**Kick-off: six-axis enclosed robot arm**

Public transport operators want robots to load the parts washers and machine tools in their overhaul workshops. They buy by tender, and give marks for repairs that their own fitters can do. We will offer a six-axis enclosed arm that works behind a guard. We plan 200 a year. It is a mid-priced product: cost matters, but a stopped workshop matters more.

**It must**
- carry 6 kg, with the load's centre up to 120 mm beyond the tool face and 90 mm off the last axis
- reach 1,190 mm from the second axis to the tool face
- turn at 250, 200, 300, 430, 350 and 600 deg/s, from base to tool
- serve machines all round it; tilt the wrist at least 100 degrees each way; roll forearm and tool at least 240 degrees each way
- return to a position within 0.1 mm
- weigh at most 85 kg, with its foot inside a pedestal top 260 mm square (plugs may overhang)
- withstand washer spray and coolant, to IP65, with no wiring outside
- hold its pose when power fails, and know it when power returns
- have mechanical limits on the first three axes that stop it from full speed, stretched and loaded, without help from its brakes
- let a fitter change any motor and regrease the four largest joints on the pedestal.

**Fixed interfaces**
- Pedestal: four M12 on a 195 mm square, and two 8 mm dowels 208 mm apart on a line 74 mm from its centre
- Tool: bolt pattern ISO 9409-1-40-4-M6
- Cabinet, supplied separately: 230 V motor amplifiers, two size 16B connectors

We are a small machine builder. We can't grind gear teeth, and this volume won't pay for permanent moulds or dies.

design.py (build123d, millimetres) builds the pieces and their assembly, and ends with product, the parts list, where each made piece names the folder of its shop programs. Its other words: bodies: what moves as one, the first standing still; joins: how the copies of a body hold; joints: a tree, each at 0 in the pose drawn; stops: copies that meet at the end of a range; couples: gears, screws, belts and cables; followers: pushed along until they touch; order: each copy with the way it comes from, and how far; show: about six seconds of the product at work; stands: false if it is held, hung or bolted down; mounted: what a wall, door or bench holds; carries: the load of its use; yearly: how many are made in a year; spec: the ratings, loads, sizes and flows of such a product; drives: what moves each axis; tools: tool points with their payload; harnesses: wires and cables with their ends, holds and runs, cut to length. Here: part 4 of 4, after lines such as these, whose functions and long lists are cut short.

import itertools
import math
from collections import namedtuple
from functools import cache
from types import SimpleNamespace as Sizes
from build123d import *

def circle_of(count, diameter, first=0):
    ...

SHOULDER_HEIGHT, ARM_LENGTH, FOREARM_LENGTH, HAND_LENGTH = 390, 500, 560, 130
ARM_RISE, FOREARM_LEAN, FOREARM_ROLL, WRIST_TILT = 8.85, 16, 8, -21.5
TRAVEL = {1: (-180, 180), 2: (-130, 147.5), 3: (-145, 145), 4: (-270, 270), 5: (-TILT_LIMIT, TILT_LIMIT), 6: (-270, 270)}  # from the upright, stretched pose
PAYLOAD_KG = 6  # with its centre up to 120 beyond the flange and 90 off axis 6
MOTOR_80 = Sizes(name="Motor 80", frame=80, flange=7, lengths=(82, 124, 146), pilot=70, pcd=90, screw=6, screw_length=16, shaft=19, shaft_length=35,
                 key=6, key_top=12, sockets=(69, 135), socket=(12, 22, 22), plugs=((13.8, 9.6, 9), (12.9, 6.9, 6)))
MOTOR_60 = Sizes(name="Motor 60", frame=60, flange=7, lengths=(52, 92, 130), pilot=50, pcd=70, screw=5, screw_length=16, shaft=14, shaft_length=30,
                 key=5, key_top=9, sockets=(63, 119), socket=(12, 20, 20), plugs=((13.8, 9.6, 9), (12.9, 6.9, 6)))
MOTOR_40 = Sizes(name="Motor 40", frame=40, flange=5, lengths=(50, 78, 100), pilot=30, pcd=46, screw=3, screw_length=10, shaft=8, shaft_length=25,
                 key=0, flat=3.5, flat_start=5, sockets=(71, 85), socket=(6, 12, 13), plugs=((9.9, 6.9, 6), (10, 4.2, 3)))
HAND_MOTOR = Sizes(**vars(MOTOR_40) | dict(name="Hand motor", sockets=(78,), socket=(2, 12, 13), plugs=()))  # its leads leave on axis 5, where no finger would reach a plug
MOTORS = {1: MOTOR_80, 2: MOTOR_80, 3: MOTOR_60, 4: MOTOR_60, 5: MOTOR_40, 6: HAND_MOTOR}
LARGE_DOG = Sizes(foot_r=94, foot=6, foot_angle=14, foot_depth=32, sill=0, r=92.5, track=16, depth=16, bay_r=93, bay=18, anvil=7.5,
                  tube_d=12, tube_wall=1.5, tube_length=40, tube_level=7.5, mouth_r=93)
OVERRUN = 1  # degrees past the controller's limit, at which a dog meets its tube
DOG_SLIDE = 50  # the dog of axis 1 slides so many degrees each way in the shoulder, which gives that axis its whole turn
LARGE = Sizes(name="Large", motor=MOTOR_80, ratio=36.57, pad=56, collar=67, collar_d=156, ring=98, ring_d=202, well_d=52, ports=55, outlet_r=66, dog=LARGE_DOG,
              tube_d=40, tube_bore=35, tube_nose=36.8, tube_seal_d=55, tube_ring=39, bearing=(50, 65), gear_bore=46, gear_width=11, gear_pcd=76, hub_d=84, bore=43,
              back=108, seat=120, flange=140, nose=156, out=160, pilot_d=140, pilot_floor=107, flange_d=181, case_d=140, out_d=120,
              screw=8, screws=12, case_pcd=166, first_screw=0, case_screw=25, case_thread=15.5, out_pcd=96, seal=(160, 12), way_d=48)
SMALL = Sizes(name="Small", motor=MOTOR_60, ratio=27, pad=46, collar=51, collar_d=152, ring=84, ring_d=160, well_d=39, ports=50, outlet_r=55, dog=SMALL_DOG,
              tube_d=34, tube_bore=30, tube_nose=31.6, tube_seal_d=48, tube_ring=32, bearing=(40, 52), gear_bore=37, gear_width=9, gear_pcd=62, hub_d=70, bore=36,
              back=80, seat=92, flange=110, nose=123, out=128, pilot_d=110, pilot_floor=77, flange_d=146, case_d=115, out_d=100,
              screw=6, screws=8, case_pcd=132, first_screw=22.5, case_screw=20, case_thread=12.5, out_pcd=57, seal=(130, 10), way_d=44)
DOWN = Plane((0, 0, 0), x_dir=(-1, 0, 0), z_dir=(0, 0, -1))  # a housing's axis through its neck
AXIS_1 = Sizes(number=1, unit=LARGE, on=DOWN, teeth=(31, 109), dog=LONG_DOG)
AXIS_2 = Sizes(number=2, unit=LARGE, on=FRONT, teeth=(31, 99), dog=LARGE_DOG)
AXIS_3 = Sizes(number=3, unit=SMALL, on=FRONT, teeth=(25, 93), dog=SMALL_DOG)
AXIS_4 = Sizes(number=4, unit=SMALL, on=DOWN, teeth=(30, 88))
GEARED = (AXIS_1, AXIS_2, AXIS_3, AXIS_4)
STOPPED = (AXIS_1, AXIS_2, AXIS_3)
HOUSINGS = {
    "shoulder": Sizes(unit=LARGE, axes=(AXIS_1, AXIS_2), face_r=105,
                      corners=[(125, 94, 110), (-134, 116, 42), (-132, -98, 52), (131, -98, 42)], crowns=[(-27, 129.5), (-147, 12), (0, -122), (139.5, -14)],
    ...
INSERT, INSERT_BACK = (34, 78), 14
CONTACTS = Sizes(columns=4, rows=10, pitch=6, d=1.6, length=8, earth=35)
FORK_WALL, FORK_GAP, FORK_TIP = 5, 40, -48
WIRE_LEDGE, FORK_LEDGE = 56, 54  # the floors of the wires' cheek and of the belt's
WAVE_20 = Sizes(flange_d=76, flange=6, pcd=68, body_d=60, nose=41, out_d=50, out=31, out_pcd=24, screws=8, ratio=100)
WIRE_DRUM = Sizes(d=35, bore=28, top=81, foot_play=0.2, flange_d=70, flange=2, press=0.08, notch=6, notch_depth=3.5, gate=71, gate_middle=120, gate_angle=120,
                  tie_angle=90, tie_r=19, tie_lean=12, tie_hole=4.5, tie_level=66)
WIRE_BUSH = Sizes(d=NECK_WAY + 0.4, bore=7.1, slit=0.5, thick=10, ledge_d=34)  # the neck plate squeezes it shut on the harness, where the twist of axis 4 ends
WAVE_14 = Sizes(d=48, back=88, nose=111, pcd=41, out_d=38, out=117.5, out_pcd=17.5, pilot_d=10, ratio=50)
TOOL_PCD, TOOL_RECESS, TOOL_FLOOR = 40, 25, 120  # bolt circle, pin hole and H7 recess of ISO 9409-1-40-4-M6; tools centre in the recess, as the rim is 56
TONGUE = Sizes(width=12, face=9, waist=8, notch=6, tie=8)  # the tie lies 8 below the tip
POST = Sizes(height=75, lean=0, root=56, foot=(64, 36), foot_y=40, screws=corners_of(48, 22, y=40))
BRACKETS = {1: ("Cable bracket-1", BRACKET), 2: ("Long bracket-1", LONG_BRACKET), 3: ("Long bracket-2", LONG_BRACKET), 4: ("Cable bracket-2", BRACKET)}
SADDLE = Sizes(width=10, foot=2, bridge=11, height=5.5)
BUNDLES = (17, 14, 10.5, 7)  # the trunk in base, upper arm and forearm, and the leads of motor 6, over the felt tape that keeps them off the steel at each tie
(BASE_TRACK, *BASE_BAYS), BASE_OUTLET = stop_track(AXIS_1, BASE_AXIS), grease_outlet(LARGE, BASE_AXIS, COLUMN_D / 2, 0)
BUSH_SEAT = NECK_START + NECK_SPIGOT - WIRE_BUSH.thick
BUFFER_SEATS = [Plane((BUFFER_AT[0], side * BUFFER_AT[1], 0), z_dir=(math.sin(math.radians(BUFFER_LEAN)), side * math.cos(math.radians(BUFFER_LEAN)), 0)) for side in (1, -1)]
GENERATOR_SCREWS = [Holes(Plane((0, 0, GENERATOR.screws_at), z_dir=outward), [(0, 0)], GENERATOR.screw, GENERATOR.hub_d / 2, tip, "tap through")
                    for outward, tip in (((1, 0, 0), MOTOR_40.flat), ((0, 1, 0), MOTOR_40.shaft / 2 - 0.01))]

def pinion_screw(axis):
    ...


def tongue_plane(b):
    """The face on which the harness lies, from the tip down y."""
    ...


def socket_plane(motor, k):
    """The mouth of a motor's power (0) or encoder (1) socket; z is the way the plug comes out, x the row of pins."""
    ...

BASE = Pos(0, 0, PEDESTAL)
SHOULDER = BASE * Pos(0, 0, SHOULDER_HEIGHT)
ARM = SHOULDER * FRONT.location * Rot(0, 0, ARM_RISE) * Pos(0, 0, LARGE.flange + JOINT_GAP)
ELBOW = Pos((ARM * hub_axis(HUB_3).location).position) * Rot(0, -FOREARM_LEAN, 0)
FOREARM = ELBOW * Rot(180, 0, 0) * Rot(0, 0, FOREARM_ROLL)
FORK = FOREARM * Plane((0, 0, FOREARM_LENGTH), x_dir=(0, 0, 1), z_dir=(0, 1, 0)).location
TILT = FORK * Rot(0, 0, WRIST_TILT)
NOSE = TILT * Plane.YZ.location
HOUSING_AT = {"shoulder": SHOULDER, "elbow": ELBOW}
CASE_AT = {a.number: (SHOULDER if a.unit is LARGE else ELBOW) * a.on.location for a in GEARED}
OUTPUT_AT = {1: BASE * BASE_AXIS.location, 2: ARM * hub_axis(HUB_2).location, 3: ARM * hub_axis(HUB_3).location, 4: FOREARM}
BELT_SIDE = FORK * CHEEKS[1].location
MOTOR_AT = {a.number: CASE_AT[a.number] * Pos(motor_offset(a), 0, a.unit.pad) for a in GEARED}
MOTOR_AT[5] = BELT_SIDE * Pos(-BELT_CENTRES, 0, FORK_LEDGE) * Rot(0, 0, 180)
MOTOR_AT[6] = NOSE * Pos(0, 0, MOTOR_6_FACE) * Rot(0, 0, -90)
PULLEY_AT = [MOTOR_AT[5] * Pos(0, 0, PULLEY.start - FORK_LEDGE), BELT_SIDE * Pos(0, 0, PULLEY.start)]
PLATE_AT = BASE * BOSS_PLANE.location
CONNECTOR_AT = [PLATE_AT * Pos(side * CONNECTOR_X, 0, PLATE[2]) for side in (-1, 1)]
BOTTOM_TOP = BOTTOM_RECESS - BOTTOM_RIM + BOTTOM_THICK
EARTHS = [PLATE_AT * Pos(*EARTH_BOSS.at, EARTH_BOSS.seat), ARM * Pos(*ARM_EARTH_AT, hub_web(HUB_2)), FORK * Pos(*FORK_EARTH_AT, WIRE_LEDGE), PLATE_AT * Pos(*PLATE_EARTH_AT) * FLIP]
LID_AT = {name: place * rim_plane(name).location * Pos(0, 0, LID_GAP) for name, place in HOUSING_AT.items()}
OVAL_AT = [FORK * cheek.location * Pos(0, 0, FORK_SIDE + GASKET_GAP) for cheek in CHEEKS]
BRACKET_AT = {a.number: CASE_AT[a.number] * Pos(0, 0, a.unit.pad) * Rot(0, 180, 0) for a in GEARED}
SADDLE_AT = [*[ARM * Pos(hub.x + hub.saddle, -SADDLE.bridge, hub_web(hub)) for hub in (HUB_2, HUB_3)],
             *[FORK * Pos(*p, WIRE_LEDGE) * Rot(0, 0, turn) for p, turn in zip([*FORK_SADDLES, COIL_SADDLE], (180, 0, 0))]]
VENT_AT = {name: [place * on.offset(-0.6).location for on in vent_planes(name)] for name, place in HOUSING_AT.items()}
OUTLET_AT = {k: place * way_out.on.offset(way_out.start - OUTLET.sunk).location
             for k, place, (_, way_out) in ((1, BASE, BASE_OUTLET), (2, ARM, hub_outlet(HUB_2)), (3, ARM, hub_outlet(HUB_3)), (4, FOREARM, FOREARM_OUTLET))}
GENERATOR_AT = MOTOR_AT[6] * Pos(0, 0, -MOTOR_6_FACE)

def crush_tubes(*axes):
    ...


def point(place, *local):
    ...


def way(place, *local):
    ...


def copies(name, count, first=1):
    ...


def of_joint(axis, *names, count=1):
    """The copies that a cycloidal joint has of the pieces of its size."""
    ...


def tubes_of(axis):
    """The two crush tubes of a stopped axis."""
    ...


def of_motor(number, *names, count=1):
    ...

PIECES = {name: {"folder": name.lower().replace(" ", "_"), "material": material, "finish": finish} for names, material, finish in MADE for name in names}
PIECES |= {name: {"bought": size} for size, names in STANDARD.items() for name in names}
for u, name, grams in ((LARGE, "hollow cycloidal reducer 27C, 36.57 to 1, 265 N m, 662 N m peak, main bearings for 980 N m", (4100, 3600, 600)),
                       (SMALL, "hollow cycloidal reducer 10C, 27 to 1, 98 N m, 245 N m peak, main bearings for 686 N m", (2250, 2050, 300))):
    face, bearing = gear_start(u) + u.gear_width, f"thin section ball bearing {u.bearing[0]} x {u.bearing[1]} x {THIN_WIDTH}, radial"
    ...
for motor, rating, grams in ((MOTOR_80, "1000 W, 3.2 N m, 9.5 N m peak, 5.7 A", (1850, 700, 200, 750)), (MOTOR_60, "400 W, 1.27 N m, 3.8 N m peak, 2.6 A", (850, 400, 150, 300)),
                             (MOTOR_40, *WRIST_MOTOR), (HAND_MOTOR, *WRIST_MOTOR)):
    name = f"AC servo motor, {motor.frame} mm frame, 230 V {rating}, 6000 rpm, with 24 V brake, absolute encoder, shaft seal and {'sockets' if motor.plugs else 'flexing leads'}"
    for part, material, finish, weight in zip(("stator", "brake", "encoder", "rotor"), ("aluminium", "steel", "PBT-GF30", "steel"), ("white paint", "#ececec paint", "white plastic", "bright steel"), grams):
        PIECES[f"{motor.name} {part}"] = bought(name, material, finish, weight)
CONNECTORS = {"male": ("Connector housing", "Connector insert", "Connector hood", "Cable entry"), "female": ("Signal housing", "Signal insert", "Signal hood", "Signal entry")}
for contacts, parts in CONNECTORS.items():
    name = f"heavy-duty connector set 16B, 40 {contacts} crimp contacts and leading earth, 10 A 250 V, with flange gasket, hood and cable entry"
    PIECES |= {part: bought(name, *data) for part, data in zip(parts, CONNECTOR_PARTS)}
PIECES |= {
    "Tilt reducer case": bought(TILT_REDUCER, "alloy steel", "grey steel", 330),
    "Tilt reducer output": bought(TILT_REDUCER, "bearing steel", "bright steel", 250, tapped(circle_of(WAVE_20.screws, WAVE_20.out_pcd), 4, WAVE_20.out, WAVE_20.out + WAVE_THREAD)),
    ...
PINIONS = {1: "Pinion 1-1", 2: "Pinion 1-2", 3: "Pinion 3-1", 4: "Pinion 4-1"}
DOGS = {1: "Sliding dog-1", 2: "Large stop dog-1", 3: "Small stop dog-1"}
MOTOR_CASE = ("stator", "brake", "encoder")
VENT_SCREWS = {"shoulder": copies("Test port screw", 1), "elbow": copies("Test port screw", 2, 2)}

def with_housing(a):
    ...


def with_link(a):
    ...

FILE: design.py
BODIES = {
    "base": ["Base-1", *with_link(AXIS_1)],
    "shoulder": ["Shoulder-1", "Shoulder lid-1", "Shoulder gasket-1", *copies("Lid screw", 4), *copies("Lid spacer", 4), *VENT_SCREWS["shoulder"], "V-ring-1", DOGS[2],
                 *with_housing(AXIS_1), *with_housing(AXIS_2)],
    "sliding dog": [DOGS[1]],
    "upper arm": ["Upper arm-1", "Shoulder cover-1", "Elbow cover-1", "Shoulder cover O-ring-1", "Elbow cover O-ring-1", *copies("Cover screw", 6),
                  *copies("Tie mount", 2), *copies("Tie mount screw", 2), "Earth screw-2", "Earth lock washer-2", *with_link(AXIS_2), *with_link(AXIS_3)],
    "elbow": ["Elbow-1", "Elbow lid-1", "Elbow gasket-1", *copies("Lid screw", 4, 5), *copies("Lid spacer", 4, 5), *VENT_SCREWS["elbow"], DOGS[3],
              *with_housing(AXIS_3), *with_housing(AXIS_4)],
    "forearm": ["Forearm-1", "Ring band-1", *copies("Band screw", 4), *with_link(AXIS_4), "Neck plate-1", "Neck dowel-1", *copies("Neck screw", 4), "Fork-1",
                *copies("Access plug", 4), *copies("Buffer", 2), *copies("Oval cover", 2), *copies("Oval gasket", 2), *copies("Oval cover screw", 16), *copies("Oval spacer", 16),
                "Tilt reducer case-1", *copies("Tilt case screw", WAVE_20.screws), "Motor plate-1", *copies("Motor plate screw", 4), *of_motor(5, *MOTOR_CASE),
                *copies("Motor 5 screw", 4), "Belt-1", "Trunnion seal-1", "Trunnion bearing outer ring-1", *copies("Tie mount", 3, 3), *copies("Tie mount screw", 3, 3),
                "Earth screw-3", "Earth lock washer-3", "Wire bush-1"],
    "hand": ["Tilting body-1", "Tilt reducer output-1", *copies("Tilt output screw", WAVE_20.screws), "Trunnion-1", *copies("Trunnion screw", 4), "Trunnion bearing inner ring-1", "Wire drum-1",
             "Nose-1", *copies("Nose screw", 6), "Nose seal-1", "Nose O-ring-1", "Flange reducer case-1", *copies("Flange reducer screw", 4), *of_motor(6, *MOTOR_CASE),
             *copies("Motor 6 screw", 4)],
    "flange": ["Tool flange-1", "Flange dowel-1", "Flange reducer output-1", *copies("Flange screw", 6)],
    **{f"gear {a.number}": [f"Centre gear {a.number}-1", *of_joint(a, "reducer input", "bearing inner ring"), *copies("Gear screw", 6, 6 * a.number - 5)] for a in GEARED},
    **{f"rotor {k}": [*of_motor(k, "rotor"), pinion_copy, f"Pinion set screw-{k}"] for k, pinion_copy in PINIONS.items()},
    "gear 5": ["Tilt wave generator-1", "Pulley-2", "Pulley set screw-2"],
    "rotor 5": [*of_motor(5, "rotor"), "Pulley-1", "Pulley set screw-1"],
    "rotor 6": [*of_motor(6, "rotor"), "Generator hub-1", "Oldham disc-1", "Flange wave generator-1", *copies("Generator set screw", 2)],
}


def hinge(name, on, moves, place, z, travel=None, drawn=0, sense=1):
    """The travel is the controller's, from the upright, stretched pose; drawn is where the joint stands in it."""
    joint = {"name": name, "type": "hinge", "on": on, "moves": moves, "at": point(place, 0, 0, z), "axis": way(place, 0, 0, sense)}
    return joint | ({"range": [end - drawn for end in travel]} if travel else {})


# Axes 1 to 3 meet their crush tubes, and axis 5 its buffers, just past the controller's limits. The two rolls can strike nothing, and end at those limits
HOUSED_IN = {1: "shoulder", 2: "shoulder", 3: "elbow", 4: "elbow", 5: "forearm", 6: "hand"}
JOINTS = [hinge("axis 1", "base", "shoulder", CASE_AT[1], LARGE.flange, TRAVEL[1], sense=-1),
          hinge("axis 2", "shoulder", "upper arm", CASE_AT[2], LARGE.flange, TRAVEL[2], 90 - ARM_RISE, sense=-1),
          hinge("axis 3", "upper arm", "elbow", CASE_AT[3], SMALL.flange, TRAVEL[3], 90 + ARM_RISE - FOREARM_LEAN, sense=-1),
          hinge("axis 4", "elbow", "forearm", CASE_AT[4], SMALL.flange, TRAVEL[4], FOREARM_ROLL),
          hinge("axis 5", "forearm", "hand", FORK, -FORK_GAP - 5, TRAVEL[5], WRIST_TILT),
          hinge("axis 6", "hand", "flange", NOSE, WAVE_14.nose - 3, TRAVEL[6]),
          hinge("sliding dog", "base", "sliding dog", CASE_AT[1], BASE_TRACK.end - LARGE_DOG.depth / 2, (TRAVEL[1][0] + DOG_SLIDE, TRAVEL[1][1] - DOG_SLIDE), sense=-1),
          *[hinge(f"input {a.number}", HOUSED_IN[a.number], f"gear {a.number}", CASE_AT[a.number], a.unit.back) for a in GEARED],
          hinge("input 5", "forearm", "gear 5", BELT_SIDE, FORK_LEDGE + 4),
          *[hinge(f"motor {k}", HOUSED_IN[k], f"rotor {k}", MOTOR_AT[k], 0) for k in MOTORS]]
FOLLOWERS = [{"joint": "sliding dog", "between": [DOGS[1], "Shoulder-1"], "pushed": True}]
STOPS = [{"joint": joint["name"], "at": end + side * OVERRUN, "between": [DOGS[a.number], tube]} for a, joint in zip(STOPPED, JOINTS)
         for end, side, tube in zip(joint["range"], (-1, 1), tubes_of(a)[::1 if a is AXIS_2 else -1])]

# Seen from the housing, a cycloidal reducer's input turns with its output, a strain wave reducer's against it
INPUT_SENSE = {1: 1, 2: -1, 3: 1, 4: 1}
COUPLES = [*[{"follows": f"input {a.number}", "drive": f"axis {a.number}", "ratio": INPUT_SENSE[a.number] * a.unit.ratio, "between": of_joint(a, "reducer input", "reducer output"), "unit": True} for a in GEARED],
           *[{"follows": f"motor {a.number}", "drive": f"input {a.number}", "ratio": -a.teeth[1] / a.teeth[0], "between": [PINIONS[a.number], f"Centre gear {a.number}-1"]} for a in GEARED],
           {"follows": "input 5", "drive": "axis 5", "ratio": WAVE_20.ratio, "between": ["Tilt wave generator-1", "Tilt reducer output-1"], "unit": True},
           {"follows": "motor 5", "drive": "input 5", "between": ["Pulley-1", "Pulley-2"], "belt": "Belt-1"},
           {"follows": "motor 6", "drive": "axis 6", "ratio": -WAVE_14.ratio, "between": ["Flange wave generator-1", "Flange reducer output-1"], "unit": True}]

# N m rated and peak, each the less of motor x ratio x efficiency and the reducer's own rating; degrees a second.
# The amplifier of axis 4 is set to less than its drive could give, 40% of what the neck's screws hold.
# With the payload at its farthest, axis 5 holds 16.6 and takes 43 to reach its speed in 0.1 s; axis 6 holds 5.3 and takes 12.
# Stretched level, axis 2 then holds 264, all of its rating, and takes 600 to reach its speed in 0.25 s: the controller keeps each cycle's rms torque within the rating
RATINGS = {1: (265, 662, 250), 2: (265, 662, 200), 3: (98, 245, 300), 4: (60, 85, 430), 5: (22, 57, 350), 6: (7, 23, 600)}
DRIVES = [{"joint": f"axis {k}", "by": of_motor(k, "stator", "rotor"), "rated": rated, "peak": peak, "speed": speed, "brake": True} for k, (rated, peak, speed) in RATINGS.items()]

LINKS = {1: "Base-1", 2: "Upper arm-1", 3: "Upper arm-1", 4: "Forearm-1"}
PRESSED = [["Trunnion seal-1", "Fork-1"], ["Trunnion bearing inner ring-1", "Trunnion-1"], ["Nose seal-1", "Nose-1"], ["Neck dowel-1", "Forearm-1"],
           ["Flange dowel-1", "Tool flange-1"], ["V-ring-1", "Shoulder-1"], ["Wire bush-1", "Neck plate-1"], ["Wire drum-1", "Trunnion-1"]]
for a in GEARED:
    k, casting = a.number, f"{HOUSED_IN[a.number].capitalize()}-1"
    PRESSED += [[*of_joint(a, "tube seal"), casting], [*of_joint(a, "bearing inner ring"), f"Centre gear {k}-1"],
                [*of_joint(a, "joint seal"), "Ring band-1" if k == 4 else LINKS[k]], [f"Output dowel-{k}", LINKS[k]]]
# The bonds only keep dogs, anvils, tubes and gaskets from wandering: the ends of the pockets and bays take the blow
BONDED = [[DOGS[2], "Shoulder-1"], [DOGS[3], "Elbow-1"], ["Shoulder gasket-1", "Shoulder lid-1"], ["Elbow gasket-1", "Elbow lid-1"]]
for a in STOPPED:
    for seat, tube in zip(of_joint(a, "anvil", count=2), tubes_of(a)):
        BONDED += [[seat, LINKS[a.number]], [tube, seat]]


# ---------------------------------------------------------------- order of assembly

def put(names, place=None, travel=60):
    """From along the place's z axis; a negative travel comes from the other side."""
    step = {"put": [names] if isinstance(names, str) else names}
    return step | ({"from": way(place, 0, 0, math.copysign(1, travel)), "travel": abs(travel)} if place else {})


def group(name, *steps):
    return {"group": name, "steps": list(steps)}


def bench_steps(a):
    """The bearing is pressed on while its centre gear lies flat on the anvil. Then a reducer gets that gear and its tube, a motor its pinion."""
    k, place = a.number, CASE_AT[a.number]
    return [group(f"gear {k}", put(f"Centre gear {k}-1"), put(of_joint(a, "bearing outer ring", "bearing inner ring"), place, -30)),
            group(f"tube {k}", put(of_joint(a, "tube")), put(of_joint(a, "tube O-ring")) | STRETCHED),
            group(f"reducer {k}", put(of_joint(a, "reducer case", "reducer output", "reducer input")), put(f"@gear {k}", place, -50),
                  put(copies("Gear screw", 6, 6 * k - 5), place, -40), put(f"@tube {k}", place, 110),
                  put(of_joint(a, "seat O-ring"), place, -70), put(of_joint(a, "output O-ring"), place, 20)),
            group(f"motor {k}", put(of_motor(k, *MOTOR_CASE, "rotor")), put(PINIONS[k], place, 45), put(f"Pinion set screw-{k}", place * pinion_screw(a).on.location, 20))]


def stop_steps(a):
    """Each anvil gets its crush tube."""
    return [group(f"stop {a.number}{end}", put(seat), put(tube, place, 10))
            for end, seat, tube, place in zip("ab", of_joint(a, "anvil", count=2), tubes_of(a), crush_tubes(a))]


def housing_steps(name):
    steps = [put(f"{name.capitalize()}-1"), *[put(screw, place, 20) for screw, place in zip(VENT_SCREWS[name], VENT_AT[name])]]
    for a in HOUSINGS[name].axes:
        k, place = a.number, CASE_AT[a.number]
        steps += [put(of_joint(a, "tube seal"), place, 90), put(f"@reducer {k}", place, 100),
                  put(of_joint(a, "case screw", count=a.unit.screws), place), put([f"Grease nipple-{k}", f"Grease plug-{k}"], place, -25),
                  put(BRACKETS[k][0], place, -8), put(copies("Bracket screw", 2, 2 * k - 1), place, -20)]
    for a in HOUSINGS[name].axes:
        k, lift, place = a.number, a.unit.motor.shaft_length + 8, HOUSING_AT[name]
        path = [way(CASE_AT[k], 0, 0, -lift), way(place, 0, 200, 100)] if a.on is DOWN else [way(CASE_AT[k], 0, 0, -220)]
        steps += [{"put": [f"@motor {k}"], "path": path}, put(of_motor(k, "screw", count=4), CASE_AT[k], -170)]
    return steps


def seat_steps(a):
    k, place = a.number, OUTPUT_AT[a.number]
    return [put(of_joint(a, "joint seal"), place, -40), put(f"Output dowel-{k}", place, -50), put(f"Grease outlet screw-{k}", OUTLET_AT[k], 20),
            *[put(f"@stop {k}{end}", place, -30) for end in "ab" if a in STOPPED]]


def dog_step(a):
    return put(DOGS[a.number], CASE_AT[a.number], -40 if a is AXIS_1 else 40)


def earth_steps(k):
    """Over the harness's ring lug."""
    return [put(f"Earth {name}-{k}", EARTHS[k - 1], 20) for name in ("lock washer", "screw")]


def output_screws(a, travel=80):
    return put(of_joint(a, "output screw", count=a.unit.screws), OUTPUT_AT[a.number], travel)


def closing_steps(gasket, spacers, cover, screws, place):
    return [*[put(names, place, 40) for names in (gasket, spacers, cover)], put(screws, place, 80)]


STRETCHED = {"in_place": "opened"}  # an endless O-ring is stretched over its spigot
SLIPPED_ON = {"in_place": "wound"}  # the endless belt goes over the flanges while motor 5 is loose, and is tightened in the plate's slots
ORDER = [
    *[step for a in GEARED for step in bench_steps(a)],
    *[step for a in STOPPED for step in stop_steps(a)],
    group("shoulder", *housing_steps("shoulder"), dog_step(AXIS_2), put("V-ring-1", CASE_AT[1])),
    group("elbow", *housing_steps("elbow"), dog_step(AXIS_3)),
    group("upper arm", put("Upper arm-1"), *seat_steps(AXIS_2), *seat_steps(AXIS_3), put(copies("Tie mount", 2), ARM), put(copies("Tie mount screw", 2), ARM)),
    group("forearm", put("Forearm-1"), put("Ring band-1", FOREARM, -30), put(copies("Band screw", 4), FOREARM, -30), *seat_steps(AXIS_4), put("Neck dowel-1", FOREARM, 30)),
    group("motor 5", put(of_motor(5, *MOTOR_CASE, "rotor")), put("Motor plate-1", BELT_SIDE, 40), put(copies("Motor 5 screw", 4), BELT_SIDE, -120),
          put("Pulley-1", BELT_SIDE, 30), put("Pulley set screw-1", PULLEY_AT[0] * Plane.YZ.location, 20)),
    group("reducer 5", put(["Tilt reducer case-1", "Tilt reducer output-1", "Tilt wave generator-1"]), put("Pulley-2", BELT_SIDE, 30),
          put("Pulley set screw-2", PULLEY_AT[1] * Plane.YZ.location, 40)),
    group("trunnion", put("Trunnion-1"), put(["Trunnion bearing outer ring-1", "Trunnion bearing inner ring-1"], FORK, -30)),
    group("motor 6", put(of_motor(6, *MOTOR_CASE, "rotor")), put(["Generator hub-1", "Oldham disc-1"], NOSE, 30),
          *[put(f"Generator set screw-{k}", GENERATOR_AT * screw.on.location, 20) for k, screw in enumerate(GENERATOR_SCREWS, 1)]),
    group("flange", put("Tool flange-1"), put("Flange dowel-1", NOSE, -20)),
    group("drive 6", put("Nose-1"), put("Nose O-ring-1") | STRETCHED,
          put(["Flange reducer case-1", "Flange reducer output-1", "Flange wave generator-1"], NOSE), put(copies("Flange reducer screw", 4), NOSE, -30),
          put("Nose seal-1", NOSE, 20), put("@motor 6", NOSE, -40), put(copies("Motor 6 screw", 4), NOSE, -120),
          put("@flange", NOSE, 20), put(copies("Flange screw", 6), NOSE, 30)),

    group("bottom", put("Bottom plate-1"), put(["Cable post-1", *copies("Standoff", 4)], BASE, 20), put(copies("Post screw", 4), BASE, 20),
          put("Battery board-1", BASE, 20), put(copies("Board screw", 4), BASE, 20), put("Bottom O-ring-1", BASE, 100)),
    *[group(name.lower(), put(f"{name}-1"), put(f"{name} O-ring-1") | STRETCHED) for name in ("Shoulder cover", "Elbow cover")],
    *[group(f"{name} lid", put(f"{name.capitalize()} lid-1"), put(f"{name.capitalize()} gasket-1", LID_AT[name], -20), put(copies("Lid spacer", 4, 4 * k + 1), LID_AT[name], -20))
      for k, name in enumerate(HOUSINGS)],

    # The arm is built on a stand that is open below. Its first harness is drawn in before anything closes the base, the housings or the upper arm
    put("Base-1"), *seat_steps(AXIS_1), dog_step(AXIS_1), put("@shoulder", BASE), output_screws(AXIS_1, 260),
    put("@upper arm", ARM), output_screws(AXIS_2), put("@elbow", ARM, -60), output_screws(AXIS_3),
    *earth_steps(1), *earth_steps(2), put("@bottom", BASE, -110), put(copies("Bottom screw", 6), BASE, -30),
    # The hoods belong to the controller's cables and are plugged on at the site; here they come on with their housings
    group("connectors", put("Connector plate-1"), *[put([f"{part}-1" for part in parts], PLATE_AT, 40) for parts in CONNECTORS.values()],
          put(copies("Connector screw", 8), PLATE_AT, 100), put("Window O-ring-1", PLATE_AT, -20), *earth_steps(4)),
    put("@forearm", FOREARM), output_screws(AXIS_4, 300), put("Neck plate-1", FOREARM, 40), put("Fork-1", FOREARM, 40),
    put(copies("Neck screw", 4), FOREARM, 240), put(copies("Access plug", 4), FOREARM, 140),
    *[put(f"Buffer-{k}", FORK * seat.location, 20) for k, seat in enumerate(BUFFER_SEATS, 1)],
    put("Trunnion seal-1", FORK, 40), put(copies("Tie mount", 3, 3), FORK, 30), put(copies("Tie mount screw", 3, 3), FORK, 30),
    # The slit bush goes round the forearm's harness, in through the cheek, and back into the neck plate
    {"put": ["Wire bush-1"], "path": [way(FORK, 45, 0, 0), way(FORK, 0, 0, 100)]}, *earth_steps(3),
    put("Tilting body-1", NOSE, 110), put("@reducer 5", BELT_SIDE), put(copies("Tilt case screw", WAVE_20.screws), BELT_SIDE, 30),
    put(copies("Tilt output screw", WAVE_20.screws), FORK, 120), put("@trunnion", FORK, 40), put(copies("Trunnion screw", 4), FORK, 45), put("Wire drum-1", FORK, 30),
    put("@motor 5", BELT_SIDE, 130), put("Belt-1") | SLIPPED_ON, put(copies("Motor plate screw", 4), BELT_SIDE, 30),
    put("@drive 6", NOSE, 130), put(copies("Nose screw", 6), NOSE),
    put("@connectors", PLATE_AT), put(copies("Connector plate screw", 4), PLATE_AT, 100),
    *[step for k, name in enumerate(HOUSINGS) for step in
      (put(f"@{name} lid", LID_AT[name], 120), put(copies("Lid screw", 4, 4 * k + 1), LID_AT[name], 80), put(f"@{name} cover", ARM, 30), put(copies("Cover screw", 3, 3 * k + 1), ARM, 30))],
    *[step for k in (1, 2) for step in closing_steps(f"Oval gasket-{k}", copies("Oval spacer", 8, 8 * k - 7), f"Oval cover-{k}", copies("Oval cover screw", 8, 8 * k - 7), OVAL_AT[k - 1])],
]


# ---------------------------------------------------------------- wiring
# The amplifiers, supplies, fuses, contactors, brake release and stop button are in the controller's cabinet. The wiring ends at the base's two connectors.
# The left has pins and the right sockets, so that neither hood goes on the other:
#   motors    230 V three-phase from one amplifier each: 5.7 A (17 A peak) for axes 1 and 2, 2.6 A (7.8) for 3 and 4, 1.1 A (3.3) for 5 and 6; through the left connector
#   earth     over the left connector's frame contact, which makes first, breaks last and bonds its shell, to a welded star point. From there a wire of its own
#             goes to each motor and to the screws on connector plate, base, upper arm and fork. The longest, to the hand, has 0.06 ohm
#   brakes    24 V from one safety output each, 0.5, 0.3 and 0.25 A; a pair through the left connector. A stop drops the amplifiers' contactor and these outputs
#   encoders  5 V, 0.1 A each, and a screened RS-485 pair that brings position and winding temperature to each amplifier, through the right connector
#   backup    3.6 V from the battery board, fused, 50 microamps for each encoder's turn counter. The cell is changed through the base's window,
#             with the encoders' 5 V on and the drives off; the leads let the connector plate be laid aside
# All that shares a bundle with the motors' wires is insulated for 600 V. Three harnesses meet at plug pairs under the elbow's lid and in the fork's cheek.
# Through axes 1 to 4 the wires lie loose and greased, without a sleeve, so that each twists by itself. They are tied with the zero marks met.
# They then twist 670, 700, 760 and 730 degrees a metre; the stiffest, the screened pairs, bear 900.
# Axis 5 bends them instead: a braided coil round its drum opens to 1.2 turns and closes to 1.8, and twists 30 degrees a metre

def facing(place, out=(0, 0, 1), row=(1, 0, 0)):
    return {"at": point(place, 0, 0, 0), "out": way(place, *out), "row": way(place, *row)}


def insert_end(copy, place, count, earthed=False):
    c, back = CONTACTS, place * Pos(0, 0, -INSERT_BACK)
    pins = {str(n + 1): point(back, c.pitch * (n % c.columns - (c.columns - 1) / 2), c.pitch * ((c.rows - 1) / 2 - n // c.columns), 0) for n in range(count)}
    earth = {"PE": point(back, 0, c.earth, 0)} if earthed else {}
    return {"on": copy, "by": "ferrule", "keyed": "pins for the motors, sockets for the encoders", **facing(back, (0, 0, -1)), "pins": pins | earth}


def earth_end(k, out):
    return {"on": f"Earth screw-{k}", "by": "ring M4", **facing(EARTHS[k - 1], out, (0, 0, 1))}


def motor_ends(*numbers):
    ends = {}
    for k in numbers:
        motor = MOTORS[k]
        for n, (end, part) in enumerate(((f"motor {k}", "stator" if motor is MOTOR_80 else "brake"), (f"encoder {k}", "encoder"))):
            ends[end] = {"on": of_motor(k, part)[0], "by": FEEDS[motor.name].plugs[n], "keyed": "by the axis number on its sleeve", **facing(MOTOR_AT[k] * socket_plane(motor, n).location)}
    return ends


def plug_pairs(name, other, sense):
    """One harness's halves of the two inline pairs at a parting."""
    place, body, pairs = PARTINGS[name]
    return {f"{name} {kind}": {"by": plug, "body": body, "mates": f"{other}.{name} {kind}", **facing(place * Pos(*middle), sense * Vector(onward).normalized(), row)}
            for kind, (plug, middle, onward, row) in zip(("power", "signals"), pairs)}


def pins_of(end, first=1):
    return (f"{end}.{pin}" for pin in itertools.count(first))


def motor_wires(k, sources, targets, earth=None):
    """U, V, W, earth and the brake's pair, from pin to pin; the earth may have a source of its own."""
    f = FEEDS[MOTORS[k].name]
    cores = [(f"U{k}", f.phase, "red", f.amps), (f"V{k}", f.phase, "white", f.amps), (f"W{k}", f.phase, "black", f.amps), ("PE", f.earth, "green-yellow", 0),
             (f"BRAKE{k}+", "AWG26", "orange", f.brake), (f"BRAKE{k}-", "AWG26", "grey", f.brake)]
    return [[net, earth if earth and net == "PE" else next(sources), next(targets), f"{size} {colour} PTFE flex 600 V", amps] for net, size, colour, amps in cores]


def pair(kind, d, cores, sources, targets):
    ends = [(next(sources).split("."), next(targets).split(".")) for _ in cores]
    return {"kind": kind, "d": d, "from": ends[0][0][0], "to": ends[0][1][0],
            "cores": [[net, source[1], target[1], colour, amps] for (net, colour, amps), (source, target) in zip(cores, ends)]}


def encoder_pairs(k, sources, targets, backup=None):
    """Supply, backup and data, from pin to pin; the backup may have a source of its own."""
    return [pair(*PLAIN_PAIR, [("+5V", "red", 0.1), ("GND", "black", 0.1)], sources, targets),
            pair(*PLAIN_PAIR, [(f"BAT{k}", "brown", 0), ("GND", "blue", 0)], backup or sources, targets),
            pair(*SCREENED_PAIR, [(f"DATA{k}+", "green", 0.02), (f"DATA{k}-", "yellow", 0.02), ("SCREEN", "screen", 0)], sources, targets)]


def bracket_tie(copy, place, b, bundle):
    tongue = place * tongue_plane(b).location
    return {"tie": copy, "at": point(tongue, 0, TONGUE.tie, -bundle / 2), "along": way(tongue, 0, -1, 0)}


def axis_tie(k):
    copy, b = BRACKETS[k]
    return {f"axis {k}": bracket_tie(copy, BRACKET_AT[k], b, BUNDLES[k // 2])}


def saddle_tie(k, bundle):
    return {"tie": f"Tie mount-{k}", "at": point(SADDLE_AT[k - 1], 0, SADDLE.bridge, SADDLE.height + bundle / 2), "along": way(SADDLE_AT[k - 1], 1, 0, 0)}


def led(place, *points):
    return [point(place, *p) for p in points]


def sleeved(*via):
    return {"via": via, "cover": "braid"}


FEEDS = {MOTOR_80.name: Sizes(phase="AWG18", earth="AWG18", amps=5.7, brake=0.5, plugs=("Mini-Fit 2x3", "Micro-Fit 2x4")),
         MOTOR_60.name: Sizes(phase="AWG20", earth="AWG20", amps=2.6, brake=0.3, plugs=("Mini-Fit 2x3", "Micro-Fit 2x4")),
         MOTOR_40.name: Sizes(phase="AWG24", earth="AWG18", amps=1.1, brake=0.25, plugs=("Micro-Fit 2x3", "JST GH 7")),
         HAND_MOTOR.name: Sizes(phase="AWG24", earth="AWG18", amps=1.1, brake=0.25)}
PLAIN_PAIR, SCREENED_PAIR = ("2x0.14 twisted robot cable 600 V", 1.8), ("2x0.08 screened twisted robot cable 600 V", 2)
BOND = "AWG18 green-yellow PTFE flex 600 V"
# Where two harnesses part: for power and for signals the plug, the pair's middle, the way towards the hand and the row of pins
PARTINGS = {"elbow": (ELBOW, "elbow", [("Micro-Fit 2x7", (-48, 66, -22), (0, -1, 0), (1, 0, 0)), ("Micro-Fit 2x8", (-44, 66, -4), (0, -1, 0), (1, 0, 0))]),
            "wrist": (FORK, "forearm", [("Micro-Fit 2x3", (-98, -2, 54), (-1, 0, 0), (0, 1, 0)), ("Micro-Fit 2x4", (-92, 2, 75), (-1, 0, 0), (0, 1, 0))])}

POWER, SIGNALS, BATTERY, LEADS, STAR = pins_of("power"), pins_of("signals"), pins_of("battery"), pins_of("motor 6"), "star.1"
ARM_HARNESS = {
    "name": "Arm", "after": "Small output screw-1",
    "ends": {"power": insert_end("Connector insert-1", CONNECTOR_AT[0], 30, earthed=True), "signals": insert_end("Signal insert-1", CONNECTOR_AT[1], 30),
             "battery": {"board": "Battery board-1", "ref": "J1"}, "star": {"by": "splice", "at": point(BASE, -8, -60, 108), "along": [1, 0, 0]},
             "base earth": earth_end(1, (-1, 0, 0)), "arm earth": earth_end(2, (1, 0, 0)), "plate earth": earth_end(4, (0, -1, 0)),
             **motor_ends(1, 2, 3, 4), **plug_pairs("elbow", "Forearm", -1)},
    "wires": [["PE", "power.PE", STAR, "2.5 mm2 green-yellow flex"], *[["PE", STAR, f"{name} earth.1", "1.5 mm2 green-yellow flex"] for name in ("base", "plate")],
              ["PE", STAR, "arm earth.1", BOND], ["PE", STAR, "elbow power.13", BOND],
              *[wire for k in MOTORS for wire in motor_wires(k, POWER, pins_of(f"motor {k}") if k < 5 else pins_of("elbow power", 6 * (k - 5) + 1), STAR)]],
    "cables": [cable for k in MOTORS for cable in encoder_pairs(k, SIGNALS, pins_of(f"encoder {k}") if k < 5 else pins_of("elbow signals", 7 * (k - 5) + 1), BATTERY)],
    "holds": {"post": bracket_tie("Cable post-1", BASE * Pos(0, 0, BOTTOM_TOP), POST, BUNDLES[0]), **axis_tie(1), **axis_tie(2), **axis_tie(3),
              "arm root": saddle_tie(1, BUNDLES[1]), "arm end": saddle_tie(2, BUNDLES[1]), "earths": {"at": point(BASE, -34, -62, 76), "along": [0, 1, 0]}},
    "runs": [["power", 55, "earths"],
             sleeved("earths", 190, *led(BASE, (-60, -20, 75), (-60, 0, 40), (-20, 0, 32)), "post"),
             sleeved("signals", 240, *led(BASE, (36, -60, 76), (60, -20, 75), (60, 0, 40), (20, 0, 32)), "post"),
             ["battery", 120, "post"],
             ["earths", 85, *led(BASE, (-40, -40, 95), (-30, -58, 108)), "star"],
             ["star", 200, *led(BASE, (30, -50, 125), (20, -75, 125), (5, -100, 110)), "base earth"],
             ["star", 85, *led(BASE, (8, -80, 112), (0, -108, 112)), "plate earth"],
             ["post", 276, "axis 1"],
             ["axis 1", 115, *led(SHOULDER, (-14, 20, -18), (-22, 52, -6)), "motor 1"],
             ["axis 1", 150, *led(SHOULDER, (-15, 26, -8), (-18, 42, 55)), "encoder 1"],
             ["axis 1", 150, *led(SHOULDER, (15, -12, -18), (19, -22, 20), (19, -5, 54)), "motor 2"],
             ["axis 1", 150, *led(SHOULDER, (15, 25, -22), (19, 45, 5), (19, 58, 42)), "encoder 2"],
             sleeved("axis 1", 195, *led(SHOULDER, (0, 24, -19), (0, 74, -44), (0, 104, -22)), "axis 2"),
             ["axis 2", 298, *led(ARM, (0, 0, 15), (25, 0, 50)), "arm root"],
             ["arm root", 105, *led(ARM, (100, 24, 40)), "arm earth"],
             sleeved("arm root", 400, "arm end"),
             ["arm end", 252, *led(ARM, (ARM_LENGTH - 18, 0, 43), (ARM_LENGTH, 0, 15)), "axis 3"],
             ["axis 3", 150, *led(ELBOW, (0, 88, 20), (10, 60, 48), (22, 30, 52)), "motor 3"],
             ["axis 3", 105, *led(ELBOW, (5, 92, 15), (18, 92, 42)), "encoder 3"],
             ["axis 3", 110, *led(ELBOW, (-14, 88, 14), (-25, 60, 20)), "motor 4"],
             ["axis 3", 140, *led(ELBOW, (-6, 88, 28), (-20, 55, 68)), "encoder 4"],
             ["axis 3", 95, *led(ELBOW, (-24, 96, -12)), "elbow power"],
             ["axis 3", 85, *led(ELBOW, (-22, 94, 0)), "elbow signals"]],
}
FOREARM_HARNESS = {
    "name": "Forearm", "after": "Tie mount screw-3",
    "ends": {**plug_pairs("elbow", "Arm", 1), **{name: end | {"after": "Motor plate screw-1"} for name, end in motor_ends(5).items()},
             "fork earth": earth_end(3, (1, 0, 0)), **plug_pairs("wrist", "Hand", -1)},
    "wires": [*motor_wires(5, pins_of("elbow power"), pins_of("motor 5")), *motor_wires(6, pins_of("elbow power", 7), pins_of("wrist power")), ["PE", "elbow power.13", "fork earth.1", BOND]],
    "cables": [*encoder_pairs(5, pins_of("elbow signals"), pins_of("encoder 5")), *encoder_pairs(6, pins_of("elbow signals", 8), pins_of("wrist signals"))],
    "holds": {**axis_tie(4), "neck": {"by": "Wire bush-1", "at": point(FOREARM, 0, 0, BUSH_SEAT + WIRE_BUSH.thick / 2), "along": way(FOREARM)}, "fork": saddle_tie(3, BUNDLES[2])},
    "runs": [["elbow power", 85, *led(ELBOW, (-24, 36, -18), (-8, 14, -15)), "axis 4"],
             ["elbow signals", 85, *led(ELBOW, (-22, 34, -8), (-8, 12, -14)), "axis 4"],
             ["axis 4", 370, "neck"],
             sleeved("neck", 105, *led(FORK, (-138, 3, 13), (-133, 10, 45)), "fork"),
             ["fork", 85, *led(FORK, (-72, 14, 54), (-63, 4, 28)), "motor 5"],
             ["fork", 85, *led(FORK, (-70, 12, 62), (-61, 2, 42)), "encoder 5"],
             ["fork", 65, *led(FORK, (-66, 26, 62)), "fork earth"],
             ["fork", 60, *led(FORK, (-76, 9, 60)), "wrist power"],
             ["fork", 90, *led(FORK, (-72, 26, 70), (-58, 14, 75)), "wrist signals"]],
}
DRUM_TIE = TILT * Rot(0, 0, WIRE_DRUM.tie_angle) * Pos(WIRE_DRUM.tie_r, 0, WIRE_DRUM.gate + BUNDLES[3] / 2) * Rot(0, 0, WIRE_DRUM.tie_lean)
COIL = [(*circle_of(1, 2 * r, 60 * k - 90)[0], z) for k, (r, z) in enumerate([(28, 64), (28, 64), (29, 64), (30, 65), (31, 67), (31, 70), (29, 73), (27, 74), (23, 74)])]
HAND_HARNESS = {
    "name": "Hand", "after": "Nose screw-1",
    "ends": {**plug_pairs("wrist", "Forearm", 1), "motor 6": {"on": "Hand motor brake-1", "by": "lead", "pitch": 0.6, **facing(MOTOR_AT[6] * socket_plane(HAND_MOTOR, 0).location)}},
    "wires": motor_wires(6, pins_of("wrist power"), LEADS),
    "cables": encoder_pairs(6, pins_of("wrist signals"), LEADS),
    "holds": {"cheek": saddle_tie(4, BUNDLES[3]), "coil": saddle_tie(5, BUNDLES[3]), "drum": {"tie": "Wire drum-1", "at": point(DRUM_TIE, 0, 0, 0), "along": way(DRUM_TIE, 0, 1, 0)}},
    "runs": [["wrist power", 55, *led(FORK, (-126, -10, 58)), "cheek"],
             ["wrist signals", 72, *led(FORK, (-128, -8, 70)), "cheek"],
             sleeved("cheek", 36, "coil"),
             sleeved("coil", 335, *led(FORK, *COIL), "drum"),
             sleeved("drum", 80, *led(DRUM_TIE, (-11, 14, -3), (-21, 11, -24)), "motor 6")],
}

product = {
    "name": "Six-axis enclosed robot arm",
    "yearly": 200,
    "pieces": PIECES,
    "bodies": BODIES,
    "joins": [*[[*two, "press"] for two in PRESSED], *[[*two, "glue"] for two in BONDED]],
    "joints": JOINTS,
    "stops": STOPS,
    "followers": FOLLOWERS,
    "couples": COUPLES,
    "drives": DRIVES,
    "tools": [{"on": "Tool flange-1", "at": point(NOSE, 0, 0, HAND_LENGTH), "payload_kg": PAYLOAD_KG}],
    "order": ORDER,
    "harnesses": [ARM_HARNESS, FOREARM_HARNESS, HAND_HARNESS],
    "show": [{"move": {"axis 2": -55, "axis 3": 10, "axis 5": -35}, "seconds": 1.2},
             {"move": {"axis 1": 100, "axis 2": -70, "axis 3": -20, "axis 4": 90, "axis 5": 85, "axis 6": 180}, "seconds": 1.4},
             {"move": {"axis 1": -85, "axis 2": -35, "axis 3": -35, "axis 4": -100, "axis 5": -45, "axis 6": -120}, "seconds": 1.8},
             {"move": {"axis 1": 0, "axis 2": -45, "axis 3": 0, "axis 4": 0, "axis 5": -35, "axis 6": 0}, "seconds": 1.2},
             {"move": {"axis 2": 0, "axis 5": 0}, "seconds": 0.9}],
    "stands": False,  # it senses no contact and its links can crush: it works behind a guard, whose door stops the drives
    "mounted": ["Base-1"],  # by four M12 screws and two dowels
    "carries": [{"on": ["Tool flange-1"], "newtons": 9.81 * PAYLOAD_KG}],
    "spec": {"grams": 77000, "volts": 230, "ip": 65, "mates": [["Tool flange-1", f"PCD {TOOL_PCD}"]],
             "loads": [{"on": "Tool flange-1", "newtons": 3 * 9.81 * PAYLOAD_KG}, {"on": "Cable post-1", "newtons": 100, "way": [0, -1, 0], "at": ARM_HARNESS["holds"]["post"]["at"]}]},
}
